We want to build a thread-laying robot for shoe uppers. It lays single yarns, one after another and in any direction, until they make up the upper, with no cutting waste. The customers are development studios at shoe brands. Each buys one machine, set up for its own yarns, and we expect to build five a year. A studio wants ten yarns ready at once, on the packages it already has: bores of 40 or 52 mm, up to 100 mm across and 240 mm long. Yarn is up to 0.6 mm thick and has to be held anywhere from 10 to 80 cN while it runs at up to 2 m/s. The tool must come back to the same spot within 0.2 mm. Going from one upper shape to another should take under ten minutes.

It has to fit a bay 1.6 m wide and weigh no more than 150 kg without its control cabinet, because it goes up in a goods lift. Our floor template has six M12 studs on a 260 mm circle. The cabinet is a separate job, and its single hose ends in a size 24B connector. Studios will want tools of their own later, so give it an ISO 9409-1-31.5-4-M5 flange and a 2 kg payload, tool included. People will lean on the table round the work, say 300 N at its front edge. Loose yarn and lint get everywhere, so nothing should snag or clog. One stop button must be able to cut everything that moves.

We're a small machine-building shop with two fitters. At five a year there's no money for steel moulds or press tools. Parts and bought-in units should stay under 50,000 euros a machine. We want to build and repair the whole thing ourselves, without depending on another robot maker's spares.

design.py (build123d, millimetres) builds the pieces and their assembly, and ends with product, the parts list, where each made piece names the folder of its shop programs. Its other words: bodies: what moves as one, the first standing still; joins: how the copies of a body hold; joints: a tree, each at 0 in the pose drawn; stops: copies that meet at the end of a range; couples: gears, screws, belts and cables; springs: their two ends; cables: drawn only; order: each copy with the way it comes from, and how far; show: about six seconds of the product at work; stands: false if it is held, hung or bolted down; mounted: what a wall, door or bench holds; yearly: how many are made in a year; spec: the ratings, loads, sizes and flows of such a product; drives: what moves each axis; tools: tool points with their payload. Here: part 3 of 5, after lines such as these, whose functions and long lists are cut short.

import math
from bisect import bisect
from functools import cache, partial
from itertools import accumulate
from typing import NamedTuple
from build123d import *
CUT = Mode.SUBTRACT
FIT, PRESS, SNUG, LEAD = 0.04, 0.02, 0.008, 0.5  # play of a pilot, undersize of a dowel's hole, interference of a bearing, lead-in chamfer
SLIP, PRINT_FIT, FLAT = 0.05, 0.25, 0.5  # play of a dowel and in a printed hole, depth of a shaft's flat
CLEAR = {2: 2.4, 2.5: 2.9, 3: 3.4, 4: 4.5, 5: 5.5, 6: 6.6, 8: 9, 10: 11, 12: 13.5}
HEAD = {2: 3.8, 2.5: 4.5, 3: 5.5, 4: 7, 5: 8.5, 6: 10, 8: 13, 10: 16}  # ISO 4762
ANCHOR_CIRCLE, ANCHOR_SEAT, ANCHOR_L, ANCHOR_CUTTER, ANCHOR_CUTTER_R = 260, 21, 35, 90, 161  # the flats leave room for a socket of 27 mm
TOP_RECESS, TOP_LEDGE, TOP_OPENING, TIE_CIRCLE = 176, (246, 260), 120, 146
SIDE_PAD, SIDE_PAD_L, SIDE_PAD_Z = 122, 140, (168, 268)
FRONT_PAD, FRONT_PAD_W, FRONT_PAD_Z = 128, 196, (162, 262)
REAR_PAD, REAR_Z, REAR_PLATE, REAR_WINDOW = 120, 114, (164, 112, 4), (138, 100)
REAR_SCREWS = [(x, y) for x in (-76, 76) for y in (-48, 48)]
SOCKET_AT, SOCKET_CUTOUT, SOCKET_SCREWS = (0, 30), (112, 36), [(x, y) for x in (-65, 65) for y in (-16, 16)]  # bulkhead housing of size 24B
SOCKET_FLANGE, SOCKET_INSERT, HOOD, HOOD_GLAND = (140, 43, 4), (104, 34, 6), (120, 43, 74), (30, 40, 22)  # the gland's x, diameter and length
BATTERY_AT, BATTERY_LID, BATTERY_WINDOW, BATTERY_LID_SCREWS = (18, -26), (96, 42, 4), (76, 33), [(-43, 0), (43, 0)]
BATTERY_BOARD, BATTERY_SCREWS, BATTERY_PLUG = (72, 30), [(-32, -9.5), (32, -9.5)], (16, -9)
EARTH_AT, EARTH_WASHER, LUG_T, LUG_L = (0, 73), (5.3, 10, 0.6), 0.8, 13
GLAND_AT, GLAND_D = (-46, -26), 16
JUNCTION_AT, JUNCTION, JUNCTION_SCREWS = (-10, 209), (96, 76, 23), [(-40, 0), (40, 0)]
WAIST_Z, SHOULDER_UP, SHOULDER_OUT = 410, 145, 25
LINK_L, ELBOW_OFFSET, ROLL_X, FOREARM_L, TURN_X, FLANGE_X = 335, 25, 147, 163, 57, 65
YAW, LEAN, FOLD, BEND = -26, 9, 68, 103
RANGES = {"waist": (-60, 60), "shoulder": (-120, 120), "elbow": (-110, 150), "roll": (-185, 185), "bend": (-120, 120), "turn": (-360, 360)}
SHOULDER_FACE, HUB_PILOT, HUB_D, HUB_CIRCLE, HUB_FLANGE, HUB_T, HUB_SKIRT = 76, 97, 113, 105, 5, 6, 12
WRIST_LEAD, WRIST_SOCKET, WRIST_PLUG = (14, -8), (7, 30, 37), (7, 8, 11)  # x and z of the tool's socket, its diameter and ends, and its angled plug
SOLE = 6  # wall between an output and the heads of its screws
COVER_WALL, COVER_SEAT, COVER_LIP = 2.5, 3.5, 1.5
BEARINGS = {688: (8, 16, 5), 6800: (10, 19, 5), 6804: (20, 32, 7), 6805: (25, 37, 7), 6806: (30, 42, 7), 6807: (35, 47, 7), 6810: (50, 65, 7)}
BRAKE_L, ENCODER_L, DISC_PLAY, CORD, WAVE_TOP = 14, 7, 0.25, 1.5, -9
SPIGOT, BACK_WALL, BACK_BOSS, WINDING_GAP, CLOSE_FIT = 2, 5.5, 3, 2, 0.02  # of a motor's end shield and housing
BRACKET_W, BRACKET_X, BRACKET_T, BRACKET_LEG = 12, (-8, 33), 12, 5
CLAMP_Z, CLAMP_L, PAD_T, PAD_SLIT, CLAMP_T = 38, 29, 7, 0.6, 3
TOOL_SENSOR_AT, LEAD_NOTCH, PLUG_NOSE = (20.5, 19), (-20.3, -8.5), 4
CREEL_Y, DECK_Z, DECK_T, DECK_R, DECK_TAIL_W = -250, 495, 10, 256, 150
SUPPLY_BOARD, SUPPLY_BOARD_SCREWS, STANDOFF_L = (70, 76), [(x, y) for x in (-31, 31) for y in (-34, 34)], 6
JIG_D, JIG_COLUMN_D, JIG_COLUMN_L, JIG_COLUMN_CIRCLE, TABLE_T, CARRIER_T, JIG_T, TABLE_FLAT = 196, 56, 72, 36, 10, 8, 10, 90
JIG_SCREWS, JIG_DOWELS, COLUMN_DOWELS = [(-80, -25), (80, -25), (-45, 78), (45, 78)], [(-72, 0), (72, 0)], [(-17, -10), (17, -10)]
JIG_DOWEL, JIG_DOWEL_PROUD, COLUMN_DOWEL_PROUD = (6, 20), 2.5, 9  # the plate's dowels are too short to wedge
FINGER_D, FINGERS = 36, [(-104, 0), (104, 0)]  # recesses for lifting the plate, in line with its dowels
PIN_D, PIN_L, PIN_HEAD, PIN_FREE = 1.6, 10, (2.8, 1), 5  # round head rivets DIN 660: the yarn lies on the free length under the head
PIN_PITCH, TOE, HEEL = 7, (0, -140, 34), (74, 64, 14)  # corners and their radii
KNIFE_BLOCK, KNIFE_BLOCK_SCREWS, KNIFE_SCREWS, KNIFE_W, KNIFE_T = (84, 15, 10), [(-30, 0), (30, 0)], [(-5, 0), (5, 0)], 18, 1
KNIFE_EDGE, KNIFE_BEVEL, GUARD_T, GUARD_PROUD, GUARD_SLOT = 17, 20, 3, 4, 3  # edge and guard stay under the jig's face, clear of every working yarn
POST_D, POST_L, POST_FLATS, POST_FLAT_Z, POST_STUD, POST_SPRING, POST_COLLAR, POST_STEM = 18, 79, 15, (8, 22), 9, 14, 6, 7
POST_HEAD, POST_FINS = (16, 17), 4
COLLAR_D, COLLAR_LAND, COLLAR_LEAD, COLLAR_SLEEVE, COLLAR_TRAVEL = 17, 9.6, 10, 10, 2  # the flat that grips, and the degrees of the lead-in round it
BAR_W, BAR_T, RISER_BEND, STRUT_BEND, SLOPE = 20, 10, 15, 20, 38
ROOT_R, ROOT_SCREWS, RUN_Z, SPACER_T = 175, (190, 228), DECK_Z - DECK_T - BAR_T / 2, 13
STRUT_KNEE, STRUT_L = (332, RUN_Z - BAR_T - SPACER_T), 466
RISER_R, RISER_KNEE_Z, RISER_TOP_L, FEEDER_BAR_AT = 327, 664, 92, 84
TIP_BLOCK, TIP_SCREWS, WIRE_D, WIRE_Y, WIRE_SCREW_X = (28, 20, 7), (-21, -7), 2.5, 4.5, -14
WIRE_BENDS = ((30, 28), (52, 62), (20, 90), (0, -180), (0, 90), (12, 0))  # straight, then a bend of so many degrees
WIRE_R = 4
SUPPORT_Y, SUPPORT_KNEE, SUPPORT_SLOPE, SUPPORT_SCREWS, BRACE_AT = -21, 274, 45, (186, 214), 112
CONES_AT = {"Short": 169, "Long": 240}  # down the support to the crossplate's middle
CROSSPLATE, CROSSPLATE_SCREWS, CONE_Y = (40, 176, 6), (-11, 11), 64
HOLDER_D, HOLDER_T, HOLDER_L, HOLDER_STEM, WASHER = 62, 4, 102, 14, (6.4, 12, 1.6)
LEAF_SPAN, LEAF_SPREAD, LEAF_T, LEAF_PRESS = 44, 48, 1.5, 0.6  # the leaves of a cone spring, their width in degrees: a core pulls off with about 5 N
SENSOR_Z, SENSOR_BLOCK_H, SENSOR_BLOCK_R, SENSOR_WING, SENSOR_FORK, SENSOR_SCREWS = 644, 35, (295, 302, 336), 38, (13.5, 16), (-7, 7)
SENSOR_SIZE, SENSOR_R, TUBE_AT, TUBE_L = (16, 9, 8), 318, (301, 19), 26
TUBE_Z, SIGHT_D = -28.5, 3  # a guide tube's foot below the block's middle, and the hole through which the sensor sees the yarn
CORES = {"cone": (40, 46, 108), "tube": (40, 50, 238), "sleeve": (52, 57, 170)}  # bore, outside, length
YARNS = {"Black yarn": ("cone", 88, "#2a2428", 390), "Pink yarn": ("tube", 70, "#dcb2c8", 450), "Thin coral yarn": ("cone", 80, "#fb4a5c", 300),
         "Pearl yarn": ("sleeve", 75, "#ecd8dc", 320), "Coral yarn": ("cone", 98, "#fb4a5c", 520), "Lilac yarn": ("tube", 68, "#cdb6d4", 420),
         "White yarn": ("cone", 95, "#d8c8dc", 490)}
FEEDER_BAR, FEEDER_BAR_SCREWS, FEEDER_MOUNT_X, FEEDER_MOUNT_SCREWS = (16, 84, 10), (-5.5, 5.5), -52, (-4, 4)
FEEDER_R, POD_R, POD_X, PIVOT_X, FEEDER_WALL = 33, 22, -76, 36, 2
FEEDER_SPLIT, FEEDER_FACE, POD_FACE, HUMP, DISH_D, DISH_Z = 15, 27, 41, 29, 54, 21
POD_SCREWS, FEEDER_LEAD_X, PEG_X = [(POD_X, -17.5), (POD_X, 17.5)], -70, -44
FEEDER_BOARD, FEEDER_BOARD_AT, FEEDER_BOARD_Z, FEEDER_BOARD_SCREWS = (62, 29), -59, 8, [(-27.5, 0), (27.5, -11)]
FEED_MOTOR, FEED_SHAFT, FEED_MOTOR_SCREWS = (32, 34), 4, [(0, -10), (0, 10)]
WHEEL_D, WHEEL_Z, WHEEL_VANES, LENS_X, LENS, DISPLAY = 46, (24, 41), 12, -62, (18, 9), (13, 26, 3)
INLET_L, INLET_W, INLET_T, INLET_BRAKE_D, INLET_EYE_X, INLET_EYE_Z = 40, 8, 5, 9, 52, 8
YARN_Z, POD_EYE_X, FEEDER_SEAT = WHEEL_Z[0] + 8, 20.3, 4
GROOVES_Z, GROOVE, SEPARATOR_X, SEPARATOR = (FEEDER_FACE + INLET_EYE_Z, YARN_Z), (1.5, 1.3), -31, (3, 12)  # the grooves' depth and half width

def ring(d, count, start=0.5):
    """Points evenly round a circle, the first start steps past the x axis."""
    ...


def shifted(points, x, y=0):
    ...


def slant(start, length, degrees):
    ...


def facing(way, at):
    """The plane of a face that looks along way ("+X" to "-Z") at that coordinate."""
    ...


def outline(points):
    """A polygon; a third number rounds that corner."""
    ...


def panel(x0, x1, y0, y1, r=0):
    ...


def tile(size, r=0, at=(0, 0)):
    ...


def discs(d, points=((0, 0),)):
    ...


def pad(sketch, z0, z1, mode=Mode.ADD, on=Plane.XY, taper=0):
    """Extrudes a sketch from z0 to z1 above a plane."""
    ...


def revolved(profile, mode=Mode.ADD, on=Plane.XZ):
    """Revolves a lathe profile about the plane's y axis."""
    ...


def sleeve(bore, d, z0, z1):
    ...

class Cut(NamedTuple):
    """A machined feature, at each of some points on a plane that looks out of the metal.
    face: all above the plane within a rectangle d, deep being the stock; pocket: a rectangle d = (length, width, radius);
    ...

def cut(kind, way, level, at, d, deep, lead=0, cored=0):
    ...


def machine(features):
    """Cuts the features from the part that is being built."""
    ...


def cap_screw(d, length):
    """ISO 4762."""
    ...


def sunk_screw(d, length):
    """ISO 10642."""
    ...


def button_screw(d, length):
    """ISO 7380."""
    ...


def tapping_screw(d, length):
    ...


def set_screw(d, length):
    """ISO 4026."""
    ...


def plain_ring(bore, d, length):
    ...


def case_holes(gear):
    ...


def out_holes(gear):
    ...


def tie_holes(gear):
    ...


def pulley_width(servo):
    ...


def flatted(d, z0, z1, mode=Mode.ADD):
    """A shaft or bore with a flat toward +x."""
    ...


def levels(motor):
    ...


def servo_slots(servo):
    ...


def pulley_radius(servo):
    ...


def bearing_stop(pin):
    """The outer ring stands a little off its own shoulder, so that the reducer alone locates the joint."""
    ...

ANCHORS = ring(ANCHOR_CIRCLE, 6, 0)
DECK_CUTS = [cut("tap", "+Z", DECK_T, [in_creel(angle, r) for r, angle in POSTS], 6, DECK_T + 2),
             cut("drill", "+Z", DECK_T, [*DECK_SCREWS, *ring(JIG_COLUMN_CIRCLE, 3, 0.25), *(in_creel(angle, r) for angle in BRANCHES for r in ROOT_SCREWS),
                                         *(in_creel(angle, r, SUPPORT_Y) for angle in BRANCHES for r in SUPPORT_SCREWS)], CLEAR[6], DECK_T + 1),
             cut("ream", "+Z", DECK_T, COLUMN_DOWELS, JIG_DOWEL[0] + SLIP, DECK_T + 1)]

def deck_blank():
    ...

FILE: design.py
def make_deck():
    with BuildPart() as deck:
        pad(deck_blank(), 0, DECK_T)
        machine(DECK_CUTS)
    return deck.part


# ======== Jig

JIG_COLUMN_PROFILE = [(0, 0), (JIG_COLUMN_D / 2, 0, LEAD), (JIG_COLUMN_D / 2, JIG_COLUMN_L, LEAD), (0, JIG_COLUMN_L)]
JIG_COLUMN_CUTS = [feature for way, z in (("-Z", 0), ("+Z", JIG_COLUMN_L)) for feature in (
    cut("tap", way, z, ring(JIG_COLUMN_CIRCLE, 3, 0.25), 6, 14), cut("ream", way, z, COLUMN_DOWELS, JIG_DOWEL[0] - PRESS, JIG_DOWEL[1] - COLUMN_DOWEL_PROUD))]


def make_jig_column():
    with BuildPart() as column:
        revolved(JIG_COLUMN_PROFILE)
        machine(JIG_COLUMN_CUTS)
    return column.part


def jig_blank(flat=JIG_D):
    with BuildSketch() as sketch:
        Circle(JIG_D / 2)
        add(panel(-JIG_D, JIG_D, -flat, JIG_D), mode=Mode.INTERSECT)
    return sketch.sketch


def carrier_blank():
    return jig_blank(TABLE_FLAT) - discs(FINGER_D, FINGERS)


def pin_track():
    """The outline of a shoe's upper laid flat, toe to the front."""
    with BuildSketch() as sketch:
        add(outline([TOE, HEEL, (-HEEL[0], *HEEL[1:])]))
    return sketch.sketch.face().outer_wire()


def pin_places():
    track = pin_track()
    count = round(track.length / PIN_PITCH)
    return [(round(spot.X, 1), round(spot.Y, 1)) for spot in (track @ (k / count) for k in range(count))]


PINS = pin_places()
TABLE_CUTS = [cut("sink", "+Z", TABLE_T, ring(JIG_COLUMN_CIRCLE, 3, 0.25), 6, TABLE_T + 1), cut("tap", "+Z", TABLE_T, JIG_SCREWS, 4, TABLE_T + 1.5),
              cut("ream", "+Z", TABLE_T, JIG_DOWELS, JIG_DOWEL[0] - PRESS, TABLE_T + 1), cut("ream", "+Z", TABLE_T, COLUMN_DOWELS, JIG_DOWEL[0] + SLIP, TABLE_T + 1),
              cut("tap", "-Y", -TABLE_FLAT, shifted(KNIFE_BLOCK_SCREWS, 0, TABLE_T / 2), 4, 10)]
CARRIER_CUTS = [cut("drill", "+Z", CARRIER_T, JIG_SCREWS, CLEAR[4], CARRIER_T + 1), cut("drill", "+Z", CARRIER_T, JIG_DOWELS, 6.5, CARRIER_T + 1)]
JIG_CUTS = [cut("sink", "+Z", JIG_T, JIG_SCREWS, 4, JIG_T + 0.2), cut("ream", "+Z", JIG_T, JIG_DOWELS, JIG_DOWEL[0] + SLIP, JIG_T + 0.5), cut("drill", "+Z", JIG_T, PINS, PIN_D + SLIP, PIN_L - PIN_FREE)]


def make_jig_table():
    with BuildPart() as table:
        pad(jig_blank(TABLE_FLAT), 0, TABLE_T)
        machine(TABLE_CUTS)
    return table.part


def make_jig_carrier():
    with BuildPart() as carrier:
        pad(carrier_blank(), 0, CARRIER_T)
        machine(CARRIER_CUTS)
    return carrier.part


def make_jig_plate():
    with BuildPart() as plate:
        pad(jig_blank(), 0, JIG_T)
        machine(JIG_CUTS)
    return plate.part


KNIFE_BLOCK_CUTS = [cut("drill", "+Z", KNIFE_BLOCK[2], KNIFE_BLOCK_SCREWS, CLEAR[4], KNIFE_BLOCK[2] + 1), cut("tap", "+Z", KNIFE_BLOCK[2], KNIFE_SCREWS, 3, KNIFE_BLOCK[2] + 1)]


def knife_block_blank():
    return tile(KNIFE_BLOCK, 2)


def make_knife_block():
    with BuildPart() as block:
        pad(knife_block_blank(), 0, KNIFE_BLOCK[2])
        machine(KNIFE_BLOCK_CUTS)
    return block.part


def knife_blank():
    with BuildSketch() as sketch:
        add(outline([(-KNIFE_W / 2, -6, 2), (KNIFE_W / 2, -6, 2), (KNIFE_W / 2, KNIFE_EDGE), (-KNIFE_W / 2, KNIFE_EDGE)]))
        add(discs(CLEAR[3], KNIFE_SCREWS), mode=CUT)
    return sketch.sketch


def guard_blank():
    half, top, slot = KNIFE_W / 2, KNIFE_EDGE + GUARD_PROUD, GUARD_SLOT / 2
    side = [(half, -6, 2), (half, top, 1.5), (slot + 3, top), (slot, top - 3), (slot, KNIFE_EDGE - 3, 1)]
    with BuildSketch() as sketch:
        add(outline(side + [(-x, *rest) for x, *rest in side[::-1]]))
        add(discs(CLEAR[3], KNIFE_SCREWS), mode=CUT)
    return sketch.sketch


def make_knife_guard():
    """Stands above the edge and bares it only in a slot that takes a yarn and no finger."""
    with BuildPart() as guard:
        pad(guard_blank(), 0, GUARD_T)
    return guard.part


def make_yarn_knife():
    """The arm parks a finished yarn on its post, then presses the leg from the jig down onto this edge."""
    with BuildPart() as knife:
        pad(knife_blank(), 0, KNIFE_T)
        pad(outline([(KNIFE_EDGE, 0), (KNIFE_EDGE + 1, 2), slant((KNIFE_EDGE, 0), 6, 180 - KNIFE_BEVEL)]), -KNIFE_W, KNIFE_W, CUT, Plane.YZ)
    return knife.part


# ======== Parking posts: a light spring holds the collar up against the head, and a yarn that is drawn round the post wedges in between them

POST_PROFILE = [(0, -POST_STUD), (3, -POST_STUD, 0.7), (3, 0), (POST_D / 2, 0, LEAD), (POST_D / 2, POST_L, LEAD), (0, POST_L)]
POST_RELIEF, POST_HEAD_RELIEF = (4.6, -2, 0), (3.8, -2, 0)  # behind the studs' threads: diameter, from, to
POST_CUTS = [cut("tap", "+Z", POST_L, [(0, 0)], 5, 11),
             *(cut("pocket", way, sign * POST_D / 2, [(0, sum(POST_FLAT_Z) / 2)], (POST_D + 12, POST_FLAT_Z[1] - POST_FLAT_Z[0], 5), (POST_D - POST_FLATS) / 2) for way, sign in (("+X", 1), ("-X", -1)))]


def make_post():
    with BuildPart() as post:
        revolved(POST_PROFILE)
        revolved(sleeve(POST_RELIEF[0], POST_D, *POST_RELIEF[1:]), CUT)
        machine(POST_CUTS)
    return post.part


POST_NECK, FIN_PITCH, FIN_GROOVE, FIN_ROOT = POST_SPRING + POST_COLLAR, 3.9, 2.5, 10
POST_HEAD_PROFILE = [(0, -8), (2.5, -8, 0.6), (2.5, 0), (POST_STEM / 2, 0), (POST_STEM / 2, POST_NECK), (POST_HEAD[0] / 2, POST_NECK, 0.3),
                     (POST_HEAD[0] / 2, POST_NECK + POST_HEAD[1], 0.3), (0, POST_NECK + POST_HEAD[1])]
FIN_GROOVES = [(FIN_ROOT, POST_NECK + k * FIN_PITCH - FIN_GROOVE, POST_NECK + k * FIN_PITCH) for k in range(1, POST_FINS + 1)]


def make_post_head():
    with BuildPart() as head:
        revolved(POST_HEAD_PROFILE)
        for root, *ends in (POST_HEAD_RELIEF, *FIN_GROOVES):
            revolved(sleeve(root, POST_D, *ends), CUT)
    return head.part


POST_COIL = {"wire": 0.8, "outer": 15, "active_coils": 5, "free_length": 23, "fitted_length": POST_SPRING, "ends": "closed"}  # 2.2 N
COLLAR_SPIGOT = POST_COIL["outer"] / 2 - POST_COIL["wire"] - 0.2  # centres the spring
COLLAR_RIM = POST_COLLAR - (COLLAR_D - COLLAR_LAND) / 2 * math.tan(math.radians(COLLAR_LEAD))
COLLAR_PROFILE = [(POST_STEM / 2 + 0.05, COLLAR_TRAVEL - POST_SPRING), (COLLAR_SLEEVE / 2, COLLAR_TRAVEL - POST_SPRING, 0.3), (COLLAR_SLEEVE / 2, -2), (COLLAR_SPIGOT, -2, LEAD), (COLLAR_SPIGOT, 0),
                  (COLLAR_D / 2, 0, LEAD), (COLLAR_D / 2, COLLAR_RIM, 0.3), (COLLAR_LAND / 2, POST_COLLAR), (POST_STEM / 2 + 0.05, POST_COLLAR)]


def make_post_collar():
    with BuildPart() as collar:
        revolved(COLLAR_PROFILE)
    return collar.part


def make_post_spring():
    return plain_ring(POST_COIL["outer"] - 2 * POST_COIL["wire"], POST_COIL["outer"], POST_SPRING)


# ======== A branch of the creel

STRUT_PATH = [(ROOT_R, STRUT_KNEE[1]), STRUT_KNEE, slant(STRUT_KNEE, STRUT_L, SLOPE)]
RISER_PATH = [(ROOT_R, RUN_Z), (RISER_R, RUN_Z), (RISER_R, RISER_KNEE_Z), slant((RISER_R, RISER_KNEE_Z), RISER_TOP_L, SLOPE)]


def on_bar(start, along, degrees, off=0):
    """A frame on a sloping bar: x runs along it, z stands square to its broad face, off above its middle."""
    x, z = slant(slant(start, along, degrees), off, degrees + 90)
    return Plane((x, 0, z), x_dir=(slant((0, 0), 1, degrees)[0], 0, slant((0, 0), 1, degrees)[1]), z_dir=(slant((0, 0), 1, degrees + 90)[0], 0, slant((0, 0), 1, degrees + 90)[1]))


def under(plane, thickness):
    """The other side of a bar, with the same x."""
    return Plane(plane.origin - plane.z_dir * thickness, x_dir=plane.x_dir, z_dir=-plane.z_dir)


STRUT_TIP = on_bar(STRUT_KNEE, STRUT_L, SLOPE, BAR_T / 2)

RISER_TOP = on_bar(RISER_PATH[2], FEEDER_BAR_AT, SLOPE, BAR_T / 2)
ROOT_HOLES, TIP_HOLES, FEEDER_BAR_HOLES = [(r, 0) for r in ROOT_SCREWS], [(x, 0) for x in TIP_SCREWS], [(0, y) for y in FEEDER_BAR_SCREWS]
STRUT_CUTS = [cut("tap", "+Z", STRUT_KNEE[1] + BAR_T / 2, ROOT_HOLES, 6, BAR_T + 2), Cut("sink", under(STRUT_TIP, BAR_T), TIP_HOLES, 4, BAR_T + 1)]
RISER_CUTS = [cut("drill", "+Z", RUN_Z + BAR_T / 2, ROOT_HOLES, CLEAR[6], BAR_T + 1), cut("drill", "+X", RISER_R + BAR_T / 2, [(0, SENSOR_Z + z) for z in SENSOR_SCREWS], CLEAR[4], BAR_T + 1),
              Cut("drill", under(RISER_TOP, BAR_T), FEEDER_BAR_HOLES, CLEAR[3], BAR_T + 1)]


def bent_bar(path, radius, features):
    with BuildPart() as bar:
        with BuildLine(Plane.XZ):
            FilletPolyline(*path, radius=radius)
        with BuildSketch(Plane.YZ.offset(path[0][0])):
            with Locations((0, path[0][1])):
                Rectangle(BAR_W, BAR_T)
        sweep()
        machine(features)
    return bar.part


def make_guide_strut():
    return bent_bar(STRUT_PATH, STRUT_BEND, STRUT_CUTS)


def make_feeder_riser():
    return bent_bar(RISER_PATH, RISER_BEND, RISER_CUTS)


SPACER_X = (ROOT_R, ROOT_SCREWS[1] + 14)
SPACER_CUTS = [cut("drill", "+Z", SPACER_T, ROOT_HOLES, CLEAR[6], SPACER_T + 1)]


def make_root_spacer():
    """Leaves room for the cables between riser and strut."""
    with BuildPart() as spacer:
        pad(panel(*SPACER_X, -BAR_W / 2, BAR_W / 2), 0, SPACER_T)
        machine(SPACER_CUTS)
    return spacer.part


def crossplate_seat(kind):
    """The support's underside, where the crossplate lies."""
    return on_bar((SUPPORT_KNEE, RUN_Z), CONES_AT[kind], -SUPPORT_SLOPE, -BAR_T / 2)


def support_blank(kind):
    """Run, slope and brace, in the plane of the branch."""
    knee, half = (SUPPORT_KNEE, RUN_Z), BAR_T / 2
    edge = lambda along, off: slant(slant(knee, along, -SUPPORT_SLOPE), off, 90 - SUPPORT_SLOPE)
    mitre, end = half * math.tan(math.radians(SUPPORT_SLOPE / 2)), CONES_AT[kind] + CROSSPLATE[0] / 2
    with BuildSketch() as sketch:
        add(outline([(ROOT_R, RUN_Z + half), (SUPPORT_KNEE + mitre, RUN_Z + half, 8), edge(end, half), edge(end, -half), (*edge(BRACE_AT + 28, -half), 20),
                     (ROOT_R + 6, RUN_Z - half - 4), (ROOT_R, RUN_Z - half - 4)]))
        add(outline([(ROOT_R + 22, RUN_Z - half, 1.5), (SUPPORT_KNEE - mitre, RUN_Z - half, 5), (*edge(BRACE_AT, -half), 1.5)]), mode=CUT)
    return sketch.sketch


def support_cuts(kind):
    return [cut("tap", "+Z", RUN_Z + BAR_T / 2, [(r, 0) for r in SUPPORT_SCREWS], 6, BAR_T + 2), Cut("tap", under(crossplate_seat(kind), 0), [(x, 0) for x in CROSSPLATE_SCREWS], 5, BAR_T + 2)]


def cone_support(kind):
    with BuildPart() as support:
        pad(support_blank(kind), -BAR_W / 2, BAR_W / 2, on=Plane.XZ)
        machine(support_cuts(kind))
    return support.part


def make_short_cone_support():
    return cone_support("Short")


def make_long_cone_support():
    return cone_support("Long")


CONE_SPOTS = [(0, -CONE_Y), (0, CONE_Y)]
CROSSPLATE_CUTS = [cut("tap", "+Z", CROSSPLATE[2], CONE_SPOTS, 6, CROSSPLATE[2] + 2), cut("drill", "+Z", CROSSPLATE[2], [(x, 0) for x in CROSSPLATE_SCREWS], CLEAR[5], CROSSPLATE[2] + 1)]


def crossplate_blank():
    return tile(CROSSPLATE, 6)


def make_crossplate():
    with BuildPart() as plate:
        pad(crossplate_blank(), 0, CROSSPLATE[2])
        machine(CROSSPLATE_CUTS)
    return plate.part


def cone_holder(bore):
    """A dish and a stem with three ribs that centre the core."""
    r, stem, top = bore / 2 - PRINT_FIT, HOLDER_STEM / 2, HOLDER_L - LEAF_T
    rib = outline([(5, HOLDER_T), (r, HOLDER_T), (r, HOLDER_L - 24, 20), (5, top - 1)])
    with BuildPart() as holder:
        revolved([(CLEAR[6] / 2, 0), (HOLDER_D / 2, 0, 0.8), (HOLDER_D / 2, HOLDER_T, 0.8), (stem, HOLDER_T), (stem, top), (CLEAR[6] / 2, top)])
        for angle in (60, 180, 300):
            pad(rib, -1.2, 1.2, on=Plane.XZ.rotated((0, 0, angle)))
    return holder.part


def cone_spring(bore):
    """Clamped under the holder's screw. Its three bowed leaves lie between the ribs and grip the core, so that an empty package stays on; their tips slide on the stem."""
    stem, top, crown = HOLDER_STEM / 2, HOLDER_L - LEAF_T / 2, bore / 2 + LEAF_PRESS - LEAF_T / 2
    tip = stem + LEAF_T / 2 * math.cos(2 * math.atan2(crown - stem - 1, LEAF_SPAN / 2)) + 0.05
    with BuildSketch() as leaf:
        with BuildLine():
            ThreePointArc((stem + 1.5, top), (crown, top - LEAF_SPAN / 2), (tip, top - LEAF_SPAN))
        trace(line_width=LEAF_T)
    with BuildPart() as spring:
        revolved(sleeve(CLEAR[6], HOLDER_STEM + 5, HOLDER_L - LEAF_T, HOLDER_L))
        for angle in (0, 120, 240):
            revolve(Plane.XZ.rotated((0, 0, angle - LEAF_SPREAD / 2)) * leaf.sketch, Axis.Z, LEAF_SPREAD)
    return spring.part


def make_cone_spring():
    return cone_spring(CORES["cone"][0])


def make_wide_cone_spring():
    return cone_spring(CORES["sleeve"][0])


def make_cone_holder():
    return cone_holder(CORES["cone"][0])


def make_wide_cone_holder():
    return cone_holder(CORES["sleeve"][0])


@cache
def yarn_core(kind):
    bore, d, length = CORES[kind]
    with BuildPart() as core:
        revolved(sleeve(bore, d, 0, length))
        if kind == "cone":
            revolve(Plane.XZ * panel(bore / 2, d / 2 + 4.5, length - 8, length, 3), Axis.Z)
    return core.part


def yarn(name):
    """Wound with sloping shoulders."""
    kind, d = YARNS[name][:2]
    core, length, r = CORES[kind][1] / 2, CORES[kind][2], d / 2
    corners = {"cone": [(core, 1), (r + 1, 3, 6), (r - 2, length - 24, 10), (core + 3, length - 9), (core, length - 9)],
               "tube": [(core, 20), (r, 56, 60), (r, length - 46, 50), (core, length - 16)],
               "sleeve": [(core, 1), (core + 1, 1), (r, 45, 150), (r, length - 50, 150), (core + 1, length - 2), (core, length - 2)]}[kind]
    with BuildPart() as package:
        revolve(Plane.XZ * outline(corners), Axis.Z)
    return package.part


TIP_BLOCK_X = (-TIP_BLOCK[0], 0)
TIP_CUTS = [cut("drill", "+X", 0, [(way * WIRE_Y, TIP_BLOCK[2] / 2) for way in (-1, 1)], WIRE_D + 0.1, TIP_BLOCK[0] - 3), cut("tap", "-Z", 0, TIP_HOLES, 4, TIP_BLOCK[2] + 1.5),
            cut("tap", "+Y", TIP_BLOCK[1] / 2, [(WIRE_SCREW_X, TIP_BLOCK[2] / 2)], 3, TIP_BLOCK[1] + 1.5)]


def make_tip_block():
    """A set screw holds each wire guide in its hole."""
    with BuildPart() as block:
        pad(panel(*TIP_BLOCK_X, -TIP_BLOCK[1] / 2, TIP_BLOCK[1] / 2), 0, TIP_BLOCK[2])
        machine(TIP_CUTS)
    return block.part


def wire_path():
    """From the root along x, out to the side, and round the eye."""
    spot, heading, edges = Vector(0, 0), Vector(1, 0), []
    for straight, degrees in WIRE_BENDS:
        if straight:
            edges.append(Edge.make_line(spot, spot := spot + heading * straight))
        if degrees:
            centre = spot + heading.rotate(Axis.Z, math.copysign(90, degrees)) * WIRE_R
            middle, end = (centre + (spot - centre).rotate(Axis.Z, degrees * part) for part in (0.5, 1))
            edges.append(Edge.make_three_point_arc(spot, middle, end))
            spot, heading = end, heading.rotate(Axis.Z, degrees)
    return edges


def make_wire_guide():
    """Its eye is an open loop in one plane."""
    with BuildPart() as guide:
        with BuildSketch(Plane.YZ):
            Circle(WIRE_D / 2)
        sweep(path=Wire(wire_path()))
    return guide.part


def sensor_block_outline():
    back, wing, tip = SENSOR_BLOCK_R
    side = [(back, SENSOR_WING), (wing, SENSOR_WING), (wing, SENSOR_FORK[1], 14), (tip, SENSOR_FORK[1])]
    return side + [(x, -y, *rest) for x, y, *rest in side[::-1]]


TUBES = [(TUBE_AT[0], way * TUBE_AT[1]) for way in (-1, 1)]
SENSOR_BLOCK_CUTS = [cut("drill", "+Z", SENSOR_BLOCK_H / 2, TUBES, 3.1, SENSOR_BLOCK_H + 1), cut("drill", "+Z", SENSOR_BLOCK_H / 2, TUBES, 4.1, 3.5),
                     cut("pocket", "+X", SENSOR_BLOCK_R[2], [(0, 0)], (2 * SENSOR_FORK[0], SENSOR_BLOCK_H + 14, 6), SENSOR_BLOCK_R[2] - RISER_R + BAR_T / 2),
                     cut("tap", "+X", RISER_R - BAR_T / 2, [(0, z) for z in SENSOR_SCREWS], 4, 12),
                     cut("drill", "-X", SENSOR_BLOCK_R[0], [(y, 0) for _, y in TUBES], SIGHT_D, 16),
                     *(cut("tap", way, sign * SENSOR_FORK[1], [(SENSOR_R, 0)], 2.5, 8) for way, sign in (("+Y", 1), ("-Y", -1)))]


def make_sensor_block():
    with BuildPart() as block:
        pad(outline(sensor_block_outline()), -SENSOR_BLOCK_H / 2, SENSOR_BLOCK_H / 2)
        machine(SENSOR_BLOCK_CUTS)
    return block.part


def make_yarn_sensor():
    """Its side lies on the block at z = 0, with its screw at the origin and an M5 socket toward +x."""
    length, high, thick = SENSOR_SIZE
    with BuildPart() as sensor:
        pad(panel(-2, length - 2, -high / 2, high / 2, 1), 0, thick)
        pad(discs(7.5, [(0, thick / 2)]), length - 2, length + 4, on=Plane.YZ)
        pad(discs(5, [(0, thick / 2)]), length + 4, length + 3 - PLUG_NOSE, CUT, Plane.YZ)
        pad(discs(CLEAR[2.5]), 0, thick, CUT)
    return sensor.part


def make_cable_tie():
    """Round the riser and the four cables on its outer face."""
    with BuildPart() as tie:
        pad(outline([(-6, -11, 1), (6, -11, 1), (16, -6, 3), (16, 6, 3), (6, 11, 1), (-6, 11, 1)]), -1.8, 1.8)
        pad(outline([(-5, -10), (5.5, -10), (15, -5.5, 2), (15, 5.5, 2), (5.5, 10), (-5, 10)]), -1.8, 1.8, CUT)
        pad(panel(4, 9, 10.2, 14), -2.5, 2.5)
    return tie.part


# ======== Feeder: symmetric about its long axis, so that one set of pieces serves left and right

SEPARATOR_Z = FEEDER_FACE - 0.5
FEEDER_MOUNTS = [(FEEDER_MOUNT_X + x, 0) for x in FEEDER_MOUNT_SCREWS]
FEEDER_BAR_CUTS = [cut("tap", "-Z", 0, FEEDER_BAR_HOLES, 3, FEEDER_BAR[2] + 1),
                   *(cut("tap", way, sign * FEEDER_BAR[1] / 2, [(x, FEEDER_BAR[2] / 2) for x in FEEDER_MOUNT_SCREWS], 3, 10) for way, sign in (("+Y", 1), ("-Y", -1)))]


def make_feeder_bar():
    with BuildPart() as bar:
        pad(tile(FEEDER_BAR), 0, FEEDER_BAR[2])
        machine(FEEDER_BAR_CUTS)
    return bar.part


def feeder_outline(inset=0):
    r, nose = FEEDER_R - inset, 8 - inset
    lean = math.degrees(math.acos((r - nose) / PIVOT_X))
    with BuildSketch() as sketch:
        Circle(r)
        with Locations((POD_X / 2, 0)):
            SlotCenterToCenter(-POD_X, 2 * (POD_R - inset))
        fillet(sketch.vertices().filter_by_position(Axis.X, -r, -5), 30 + inset)
        add(outline([slant((0, 0), r, lean), slant((PIVOT_X, 0), nose, lean), slant((PIVOT_X, 0), nose, -lean), slant((0, 0), r, -lean)]))
        with Locations((PIVOT_X, 0)):
            Circle(nose)
    return sketch.sketch


def hump(x, r0, r1, high, inset, mode):
    revolve(Plane.XZ.shift_origin((x, 0, 0)) * outline([(0, 3), (r0 - inset, 3), (r1 - inset, inset - high, 5 - inset), (0, inset - high)]), Axis((x, 0, 0), (0, 0, 1)), mode=mode)


def make_feeder_back():
    board_bosses = shifted(FEEDER_BOARD_SCREWS, FEEDER_BOARD_AT)
    with BuildPart() as shell:
        pad(feeder_outline(), 0, FEEDER_SPLIT)
        fillet(shell.edges().group_by(Axis.Z)[0], 4)
        hump(0, 27, 20.5, HUMP, 0, Mode.ADD)
        hump(22, 14, 11, 16, 0, Mode.ADD)
        pad(discs(24), -HUMP, 0.6 - HUMP, CUT)
        pad(feeder_outline(FEEDER_WALL), FEEDER_WALL + 0.5, FEEDER_SPLIT, CUT)
        hump(0, 27, 20.5, HUMP, FEEDER_WALL, CUT)
        hump(22, 14, 11, 16, FEEDER_WALL, CUT)
        pad(discs(6, [*POD_SCREWS, (PIVOT_X, 0)]), FEEDER_WALL, FEEDER_SPLIT)
        pad(discs(5.5, board_bosses), FEEDER_WALL, FEEDER_BOARD_Z)
        pad(discs(1.7, [*POD_SCREWS, (PIVOT_X, 0)]), 4, FEEDER_SPLIT, CUT)
        pad(discs(1.7, board_bosses), 1.5, FEEDER_BOARD_Z, CUT)
        pad(tile((26, 2 * POD_R - FEEDER_WALL), 0, (FEEDER_MOUNT_X, 0)), FEEDER_WALL, FEEDER_BOARD_Z - 1)  # a beam from wall to wall
        pad(tile((FEEDER_BAR[0] + 6, FEEDER_BAR[2] + 6), 3, (FEEDER_MOUNT_X, 0)), -3, 0)  # a socket for the bar's end
        pad(tile((FEEDER_BAR[0] + PRINT_FIT, FEEDER_BAR[2] + PRINT_FIT), 0, (FEEDER_MOUNT_X, 0)), -3, 0, CUT)
        pad(discs(CLEAR[3], FEEDER_MOUNTS), 0, FEEDER_SEAT, CUT)
        pad(discs(HEAD[3] + 0.6, FEEDER_MOUNTS), FEEDER_SEAT, FEEDER_BOARD_Z, CUT)
        pad(tile((9.5, 14), 1, (FEEDER_LEAD_X, 0)), 0, FEEDER_SEAT, CUT)  # passes the lead's plug
    return shell.part


def make_feeder_front():
    screws = [*POD_SCREWS, (PIVOT_X, 0)]
    with BuildPart() as shell:
        pad(feeder_outline(), FEEDER_SPLIT, FEEDER_FACE)
        fillet(shell.edges().group_by(Axis.Z)[-1], 2)
        pad(feeder_outline(FEEDER_WALL), FEEDER_SPLIT, FEEDER_FACE - FEEDER_WALL, CUT)
        revolve(Plane.XZ * outline([(0, DISH_Z - 2.5), (DISH_D / 2 + 2, DISH_Z - 2.5), (DISH_D / 2 + 3.5, FEEDER_FACE), (DISH_D / 2 + 3, FEEDER_FACE + 3, 1.5), (0, FEEDER_FACE + 3)]), Axis.Z)
        revolved([(0, DISH_Z), (DISH_D / 2 - 2, DISH_Z), (DISH_D / 2, FEEDER_FACE + 3), (0, FEEDER_FACE + 3)], CUT)
        pad(discs(6, screws), FEEDER_SPLIT, FEEDER_FACE - 1)
        pad(discs(7, [(SEPARATOR_X, 0)]), FEEDER_FACE - FEEDER_WALL, SEPARATOR_Z + 4)
        pad(discs(SEPARATOR[0] + PRINT_FIT, [(SEPARATOR_X, 0)]), SEPARATOR_Z, SEPARATOR_Z + 4, CUT)
        pad(discs(2.5, screws), FEEDER_SPLIT, FEEDER_FACE, CUT)
        pad(discs(12.3), FEEDER_SPLIT, DISH_Z, CUT)
        pad(discs(CLEAR[2.5], FEED_MOTOR_SCREWS), FEEDER_SPLIT, DISH_Z, CUT)
        pad(discs(24, [(POD_X, 0)]), FEEDER_FACE - 3, FEEDER_FACE, CUT)
        pad(discs(5 + PRINT_FIT, [(PEG_X, 0)]), FEEDER_FACE - 3, FEEDER_FACE, CUT)
        pad(tile((LENS[0] + PRINT_FIT, 2 * POD_R + 2), 0, (LENS_X, 0)), FEEDER_SPLIT, FEEDER_SPLIT + LENS[1], CUT)
    return shell.part


def make_feeder_pod():
    """Holds the display, and leads the yarn out through two eyelets. The tension is set over the bus: the keys are plain bosses."""
    with BuildPart() as pod:
        revolve(Plane.XZ * outline([(0, FEEDER_FACE), (POD_R - 1, FEEDER_FACE), (POD_R - 1, FEEDER_FACE + 4), (POD_R + 0.5, FEEDER_FACE + 5), (POD_R + 0.5, POD_FACE, 4), (0, POD_FACE)]), Axis.Z)
        pad(discs(28), FEEDER_FACE, POD_FACE - DISPLAY[2] - 1.5, CUT)
        pad(tile((DISPLAY[0] + PRINT_FIT, DISPLAY[1] + PRINT_FIT), 1), POD_FACE - DISPLAY[2], POD_FACE, CUT)
        pad(tile((7, 14), 1), FEEDER_FACE, POD_FACE, CUT)
        pad(discs(5, [(x, y) for x in (-12.5, 12.5) for y in (-5, 5)]), POD_FACE, POD_FACE + 0.8)
        pad(discs(2.5, shifted(POD_SCREWS, -POD_X)), FEEDER_FACE, POD_FACE, CUT)
        pad(discs(4.8, shifted(POD_SCREWS, -POD_X)), FEEDER_FACE + 4, POD_FACE, CUT)
        for way in (1, -1):
            pad(discs(4 + PRINT_FIT, [(0, YARN_Z)]), 0, way * POD_EYE_X, CUT, Plane.YZ)
            pad(discs(7.5, [(0, YARN_Z)]), way * POD_EYE_X, way * (POD_R + 1), CUT, Plane.YZ)
    return pod.part


def make_feeder_display():
    with BuildPart() as display:
        pad(tile(DISPLAY, 1), 0, DISPLAY[2])
    return display.part


def make_feeder_lens():
    with BuildPart() as lens:
        pad(panel(-LENS[0] / 2, LENS[0] / 2, -FEEDER_WALL, 0.6, 0.4), 0, LENS[1])
    return lens.part


def make_feed_wheel():
    """Twelve vanes carry a rim with a V groove for the incoming and one for the outgoing yarn; the bore has the motor shaft's flat."""
    (low, high), r, (deep, half) = WHEEL_Z, WHEEL_D / 2, GROOVE
    grooves = [corner for z in sorted(GROOVES_Z) for corner in ((r, z - half), (r - deep, z), (r, z + half))]
    with BuildPart() as wheel:
        revolved([(0, low), (r, low), (r, low + 1.5), (5, low + 1.5), (4, high, 1), (0, high)])
        revolved([(r - 4, low + 5.5), (r, low + 5.5), *grooves, (r, low + 13.5), (r - 4, low + 13.5)])
        for x, y in ring(2, WHEEL_VANES):
            vane = outline([(3, low + 1), (r - 2.5, low + 1), (r - 2.5, low + 10.5), (14, low + 11), (14, high - 2), (3, high - 1)])
            pad(vane, -0.6, 0.6, on=Plane((0, 0, 0), x_dir=(x, y, 0), z_dir=(y, -x, 0)))
        flatted(FEED_SHAFT + 0.2, low, high - 5, CUT)
    return wheel.part


def make_separator_peg():
    """Leads the yarn from the wheel's first groove over to its second, so that no turn lies on another."""
    (d, length), waist = SEPARATOR, sum(GROOVES_Z) / 2 - SEPARATOR_Z
    with BuildPart() as peg:
        revolved([(0, 0), (d / 2, 0, 0.3), (d / 2, waist - 2.5), (d / 2 + 1, waist - 2), (d / 2, waist - 1), (d / 2, waist + 1), (d / 2 + 1, waist + 2), (d / 2 + 1, length - 2), (d / 2, length), (0, length)])
    return peg.part


def make_feed_motor():
    """Brushless, with Hall sensors; its face is z = 0."""
    with BuildPart() as motor:
        revolved([(0, -FEED_MOTOR[1]), (FEED_MOTOR[0] / 2, -FEED_MOTOR[1], 1), (FEED_MOTOR[0] / 2, 0, LEAD), (6, 0), (6, 2), (FEED_SHAFT / 2 + 0.05, 2), (FEED_SHAFT / 2 + 0.05, -6.95),
                  (7.05, -6.95), (7.05, -28.05), (0, -28.05)])
        pad(discs(2.5, FEED_MOTOR_SCREWS), 0, -5, CUT)
    return motor.part


def make_feed_rotor():
    face = DISH_Z - 2.5
    with BuildPart() as rotor:
        revolved([(0, -28), (7, -28), (7, -7), (FEED_SHAFT / 2, -7), (FEED_SHAFT / 2, WHEEL_Z[0] - face), (0, WHEEL_Z[0] - face)])
        flatted(FEED_SHAFT, WHEEL_Z[0] - face, WHEEL_Z[1] - 5 - face)
    return rotor.part


def make_tension_sensor():
    """A ceramic peg on a strain-gauge blade; its body lies behind the shell's wall at z = 0."""
    with BuildPart() as sensor:
        pad(tile((10, 14), 1), -4, 0)
        revolved([(0, 0), (2.5, 0), (2.5, 5), (1.5, 6), (1.5, 8), (2.5, 9), (2.5, 10), (0, 10)])
    return sensor.part


def make_inlet_arm():
    """Swings about its screw; carries the yarn brake and, at its end, the eyelet."""
    studs = [(14, 0), (25, 0)]
    with BuildPart() as arm:
        with BuildSketch():
            with Locations((INLET_L / 2, 0)):
                SlotCenterToCenter(INLET_L, INLET_W)
            add(discs(INLET_W + 2, [(0, 0), *studs]))
            add(discs(INLET_BRAKE_D + 5, [(INLET_L, 0)]))
            add(panel(INLET_L, INLET_EYE_X, -3, 3))
        extrude(amount=INLET_T)
        pad(discs(6, studs), INLET_T, INLET_T + 1)
        pad(discs(9, [(0, INLET_EYE_Z)]), INLET_EYE_X - 3, INLET_EYE_X, on=Plane.YZ)
        pad(discs(4 + PRINT_FIT, [(0, INLET_EYE_Z)]), INLET_EYE_X - 3, INLET_EYE_X, CUT, Plane.YZ)
        pad(discs(2.5), 0, 3, CUT)
        pad(discs(4.8), 3, INLET_T, CUT)
        pad(discs(INLET_BRAKE_D + PRINT_FIT, [(INLET_L, 0)]), 0, INLET_T, CUT)
    return arm.part


def make_inlet_brake():
    """The yarn runs between its two discs, and so comes to the wheel taut."""
    r, z = INLET_BRAKE_D / 2, INLET_EYE_Z
    with BuildPart() as brake:
        revolved([(0, z + 2), (r, z + 2), (r, z + 1), (1.5, z + 0.4), (1.5, z - 0.4), (r, z - 1), (r, 0), (6.5, 0), (6.5, -13), (2.5, -13), (2.5, -17), (0, -17)])
    return brake.part


def make_brake_knob():
    with BuildPart() as knob:
        revolved([(2.5, -13), (7.5, -13), (7.5, -19, 1), (2.5, -19)])
    return knob.part


def make_eyelet():
    with BuildPart() as eyelet:
        revolved([(0.9, -3), (2, -3), (2, 0), (3.5, 0), (3.5, 1.5, LEAD), (0.9, 1.5, LEAD)])
    return eyelet.part


# ======== Assembly: every copy's place, its body, and the order in which it goes in

PLACES, BODIES, JOINS, ORDER, STANDARD = {}, {"frame": []}, [], [], {}
JOINTS, COUPLES, DRIVES, STOPS, SPRINGS = [], [], [], [], []
UP, DOWN, FLIP = (0, 0, 1), (0, 0, -1), Rot(180, 0, 0)
SCREWS = {"Cap": ("ISO4762 M", cap_screw), "Sunk": ("ISO10642 M", sunk_screw), "Button": ("ISO7380 M", button_screw), "Tapping": ("TAPPING ", tapping_screw),
          "Set": ("ISO4026 M", set_screw)}


def point(frame, spot=(0, 0, 0)):
    return [round(v, 4) for v in (frame * Pos(*spot)).position]


def toward(frame, way=UP):
    return [round(v, 6) for v in (frame * Pos(*way)).position - frame.position]


def face(frame, way, at):
    return frame * facing(way, at).location


def spots(points, z=0):
    return [Pos(x, y, z) for x, y in points]


def copies(piece, body, *places):
    first = len(PLACES.setdefault(piece, []))
    PLACES[piece] += places
    names = [f"{piece}-{first + k + 1}" for k in range(len(places))]
    BODIES.setdefault(body, []).extend(names)
    return names


def step(names, frame, way=UP, travel=40, steps=ORDER):
    steps.append({"put": names, "from": toward(frame, way), "travel": travel})
    return names


def fit(piece, body, frame, places=(Pos(),), way=UP, travel=40, steps=ORDER):
    """Copies of a piece at places in a frame, and the step in which they come in along way."""
    return step(copies(piece, body, *(frame * place for place in places)), frame, way, travel, steps)


def screws(kind, d, length, body, frame, points, z=0, steps=ORDER, finish="blackened steel"):
    name = f"{kind} screw {'M' * (kind != 'Tapping')}{d}x{length}"
    STANDARD[name] = {"bought": f"{SCREWS[kind][0]}{d}x{length}", "finish": finish}
    return fit(name, body, frame, spots(points, z), travel=length + 3, steps=steps)


def group(name, members, frame, way=UP, travel=100, steps=ORDER):
    steps.append({"group": name, "steps": members})
    step([f"@{name}"], frame, way, travel, steps)


def detour(*moves):
    """Gives the last step a way of several moves, from its place outward."""
    ORDER[-1] = {"put": ORDER[-1]["put"], "path": [[round(v, 1) for v in move] for move in moves]}


def join(how, one, others):
    JOINS.extend([one, other, how] for other in others)


def hinge(name, on, moves, frame, **more):
    JOINTS.append({"name": name, "type": "hinge", "on": on, "moves": moves, "at": point(frame), "axis": toward(frame), **more})


def axis(name, on, moves, frame, stands, by, rated, peak, speed):
    """A driven axis; its range counts from the angle at which it stands."""
    hinge(name, on, moves, frame, range=[end - stands for end in RANGES[name]])
    DRIVES.append({"joint": name, "by": by, "rated": rated, "peak": peak, "speed": speed, "brake": True})


def ball_bearing(number, inner_body, outer_body, frame, way, steps):
    rings = copies(f"Bearing {number} inner", inner_body, frame) + copies(f"Bearing {number} outer", outer_body, frame)
    return step(rings, frame, way, 30, steps)


def coaxial_drive(name, size, motor, fixed, moving, frame, out_frame, screw_length, head=0.0):
    """Reducer, motor, brake and encoder, built on the bench and slid into their link. Returns stator and magnet ring."""
    gear, z, rotor, bench, front, shell = motor.gear, levels(motor), f"{name} rotor", [], [], []
    case, output, wave = step(copies(f"{size} reducer case", fixed, frame) + copies(f"{size} reducer output", moving, out_frame) + copies(f"{size} wave generator", rotor, frame), frame, steps=bench)
    shaft, = fit(f"{size} rotor shaft", rotor, frame, travel=110, steps=bench)
    fit(f"{size} O-ring", fixed, frame, [Pos(0, 0, 0.4 * CORD - gear.length)], DOWN, 80, bench)
    shield, = fit(f"{size} end shield", fixed, frame, steps=front)
    front_inner, front_outer = ball_bearing(motor.front, rotor, fixed, frame * Pos(0, 0, z.bearing), DOWN, front)
    seal, = fit(f"{size} shaft seal", fixed, frame, [Pos(0, 0, z.bearing + BEARINGS[motor.front][2])], steps=front)
    group(f"{name} end shield", front, frame, DOWN, 80, bench)
    magnets, = fit(f"{size} magnet ring", rotor, frame, [Pos(0, 0, z.iron)], DOWN, 70, bench)
    housing, = fit(f"{size} motor housing", fixed, frame, steps=shell)
    windings, = fit(f"{size} stator", fixed, frame, [Pos(0, 0, z.iron)], travel=50, steps=shell)
    group(f"{name} motor", shell, frame, DOWN, 80, bench)
    screws("Cap", *gear.tie[:2], fixed, frame, tie_holes(gear), -gear.proud - gear.tie[2], bench)
    rear_inner, rear_outer = ball_bearing(motor.rear, rotor, fixed, frame * Pos(0, 0, z.back - BACK_BOSS), DOWN, bench)
    hubs = []
    for unit, level in (("brake", z.back), ("encoder", z.brake)):
        at = frame * Pos(0, 0, level)
        hubs += step(copies(f"{size} {unit}", fixed, at) + copies(f"{size} {unit} disc", rotor, at), frame, DOWN, 30, bench)[1:]
    screws("Cap", motor.screw, 25, fixed, frame * FLIP, ring(motor.circle, 4), -z.end, bench)
    join("press", shaft, [front_inner, rear_inner])
    join("glue", shaft, [wave, magnets, *hubs])
    join("press", shield, [seal])
    join("glue", shield, [front_outer])
    join("glue", housing, [windings, rear_outer])
    group(f"{name} drive", bench, frame, travel=140)
    if head:
        fit("Nose ring", fixed, frame, [Pos(0, 0, -gear.proud)])
    screws("Cap", gear.case_screw, screw_length, fixed, frame, case_holes(gear), head - gear.proud - gear.sunk, finish="zinc steel")
    hinge(rotor, fixed, rotor, frame)
    COUPLES.append({"follows": rotor, "drive": name, "ratio": -gear.ratio, "between": [wave, output], "unit": True})
    return [windings, magnets]


def belt_drive(name, servo, fixed, moving, link, inner_link, out_z, lengths):
    """A reducer in the cheek of a fork, and the servo motor that turns it through a toothed belt. Returns the motor's two parts."""
    gear, size, bench = servo.gear, name.capitalize(), []
    frame, motor = link * Pos(servo.x + servo.centres, 0, out_z) * FLIP, link * Pos(servo.x, 0, servo.z)
    case, output, wave = (copies(f"{size} reducer case", fixed, frame) + copies(f"{size} reducer output", moving, inner_link * Pos(0, 0, out_z) * FLIP)
                          + copies(f"{size} input shaft", f"{name} input", frame))
    fit(f"{size} O-ring", fixed, frame, [Pos(0, 0, -gear.proud - 0.4 * CORD)], DOWN, 50)
    step([case, output, wave], link, travel=60)
    screws("Cap", gear.case_screw, lengths[0], fixed, frame * FLIP, case_holes(gear), gear.length)
    screws("Cap", gear.out_screw, lengths[1], moving, inner_link * FLIP, out_holes(gear), SOLE - out_z)
    by = step(copies(f"{size} servo", fixed, motor) + copies(f"{size} servo rotor", f"{name} rotor", motor), link, steps=bench)
    fit(f"{size} motor plate", fixed, motor, steps=bench)
    screws("Cap", servo.screw, 10, fixed, motor, ring(servo.circle, 4), servo.plate[3], bench)
    wheels = []
    for piece, bore, body, x, steps in (("motor pulley", servo.shaft, f"{name} rotor", servo.x, bench), ("pulley", gear.seat, f"{name} input", servo.x + servo.centres, ORDER)):
        at, length = link * Pos(x, 0, servo.pulley_z), min(6, math.floor(pulley_radius(servo) - 0.4 * servo.pitch - bore / 2 + FLAT))
        wheels += fit(f"{size} {piece}", body, at, steps=steps)
        screws("Set", 3, length, body, face(at, "+X", bore / 2 - FLAT), [(0, pulley_width(servo) / 2)], length, steps)
    group(f"{name} servo", bench, link, travel=servo.length + 40)
    band = copies(f"{size} belt", fixed, link * Pos(servo.x, 0, servo.pulley_z + 1.5))
    ORDER.append({"put": band, "in_place": "wound"})
    screws("Cap", servo.slots[2], lengths[2], fixed, motor, servo_slots(servo), servo.plate[3])
    hinge(f"{name} input", fixed, f"{name} input", frame * FLIP)
    hinge(f"{name} rotor", fixed, f"{name} rotor", motor)
    COUPLES.append({"follows": f"{name} input", "drive": name, "ratio": -gear.ratio, "between": [wave, output], "unit": True})
    COUPLES.append({"follows": f"{name} rotor", "drive": f"{name} input", "between": wheels, "belt": band[0]})
    return by


def idle_side(piece, pin, fork, inner_link, frame, cheek, screw_length, housing):
    """The trunnion, with its bearing pressed on, goes in through the cheek."""
    seat, bench = frame * Pos(0, 0, -cheek - pin.wall), []
    name, = fit(piece, fork, seat, steps=bench)
    inner, outer = ball_bearing(pin.bearing, fork, inner_link, seat * Pos(0, 0, bearing_stop(pin)), UP, bench)
    join("press", name, [inner])
    join("glue", housing, [outer])
    fit(piece.replace("trunnion", "grommet"), fork, seat, [Pos(0, 0, -pin.flange_t)], DOWN, steps=bench)
    group(f"{name} with its bearing", bench, frame, DOWN, 60)
    screws("Cap", pin.screw, screw_length, fork, seat * FLIP, ring(pin.circle, pin.count), pin.flange_t)


def close(piece, body, frame, side, points, d, length, gasket=None, turned=Pos()):
    """A cover on the cheek at z = side, with its gasket and screws."""
    way, out = (UP, frame) if side > 0 else (DOWN, frame * FLIP)
    if gasket:
        fit(gasket, body, out, [Pos(0, 0, abs(side))])
    fit(piece, body, frame, [turned], way)
    screws("Cap", d, length, body, out, points, abs(side) + COVER_SEAT, finish="stainless steel")


WORLD = Pos()
WAIST_AT = Pos(0, 0, WAIST_Z)
TURRET_AT = WAIST_AT * Rot(0, 0, YAW - 90) * Plane((SHOULDER_OUT, 0, SHOULDER_UP), x_dir=(0, 0, 1), z_dir=(0, 1, 0)).location
LINK_AT = TURRET_AT * Rot(0, 0, LEAN)
ELBOW_AT = LINK_AT * Pos(LINK_L, 0, 0) * Rot(0, 0, FOLD)
FOREARM_AT = ELBOW_AT * Pos(ROLL_X, -ELBOW_OFFSET, 0)
WRIST_AT = FOREARM_AT * Pos(FOREARM_L, 0, 0) * Rot(0, 0, BEND)
TOOL_AT = WRIST_AT * Plane((FLANGE_X, 0, 0), x_dir=(0, -1, 0), z_dir=(1, 0, 0)).location
REAR_AT, COLUMN_AT, JUNCTION_FACE = face(Pos(0, 0, REAR_Z), "+Y", REAR_PAD), face(WORLD, "-Y", -FRONT_PAD), face(Pos(0, *JUNCTION_AT), "-X", -SIDE_PAD)
CREEL_AT, JIG_AT = Pos(0, CREEL_Y, 0), Pos(0, CREEL_Y, DECK_Z + JIG_COLUMN_L + TABLE_T + CARRIER_T)
DRIVE_AT = {"waist": WAIST_AT * Rot(0, 0, 180), "shoulder": LINK_AT * Pos(0, 0, SHOULDER_FACE) * Rot(0, 0, 180), "roll": face(FOREARM_AT, "+X", 0), "turn": face(WRIST_AT, "+X", TURN_X)}
TOOL_SOCKET_AT = Plane((WRIST_LEAD[0], WRIST_SOCKET[2], WRIST_LEAD[1]), x_dir=(1, 0, 0), z_dir=(0, 1, 0)).location
NEEDLE_X = BRACKET_X[1] + PAD_T / 2

def assemble_pedestal():
    fit("Pedestal", "frame", WORLD)
    fit("Anchor stud", "frame", WORLD, spots(ANCHORS, ANCHOR_L), DOWN)
    for x, y in ANCHORS:
        fit("Anchor nut", "frame", WORLD, [Pos(x, y, ANCHOR_SEAT)])
        detour((0, 0, ANCHOR_L + 0.5 - ANCHOR_SEAT), (x, y, 0))
    earth = Pos(*EARTH_AT, TOP_LEDGE[1])
    fit("Earth washer", "frame", earth)
    fit("Earth lug", "frame", earth, [Pos(0, 0, EARTH_WASHER[2])])
    screws("Cap", 5, 10, "frame", earth, [(0, 0)], EARTH_WASHER[2] + LUG_T)
    bench, lid = [], REAR_AT * Pos(*BATTERY_AT, REAR_PLATE[2])
    fit("Rear plate", "frame", REAR_AT, steps=bench)
    fit("Trunk connector", "frame", REAR_AT, spots([SOCKET_AT], REAR_PLATE[2]), steps=bench)
    screws("Cap", 4, 8, "frame", REAR_AT, shifted(SOCKET_SCREWS, *SOCKET_AT), REAR_PLATE[2] + SOCKET_FLANGE[2], bench)
    fit("Grommet", "frame", REAR_AT, spots([GLAND_AT]), steps=bench)
    group("rear plate", bench, REAR_AT)
    screws("Button", 4, 10, "frame", REAR_AT, REAR_SCREWS, REAR_PLATE[2])
    bench = []
    fit("Battery lid", "frame", lid, steps=bench)
    fit("Board spacer", "frame", lid * FLIP, spots(BATTERY_SCREWS), steps=bench)
    fit("Battery board", "frame", lid * FLIP, [Pos(0, 0, STANDOFF_L)], steps=bench)
    screws("Cap", 3, 12, "frame", lid * FLIP, BATTERY_SCREWS, STANDOFF_L + 1.6, bench)
    group("battery lid", bench, lid)
    screws("Button", 3, 8, "frame", lid, BATTERY_LID_SCREWS, BATTERY_LID[2])
    fit("Junction box", "frame", JUNCTION_FACE)
    screws("Cap", 4, 12, "frame", JUNCTION_FACE, JUNCTION_SCREWS, 5, finish="zinc steel")
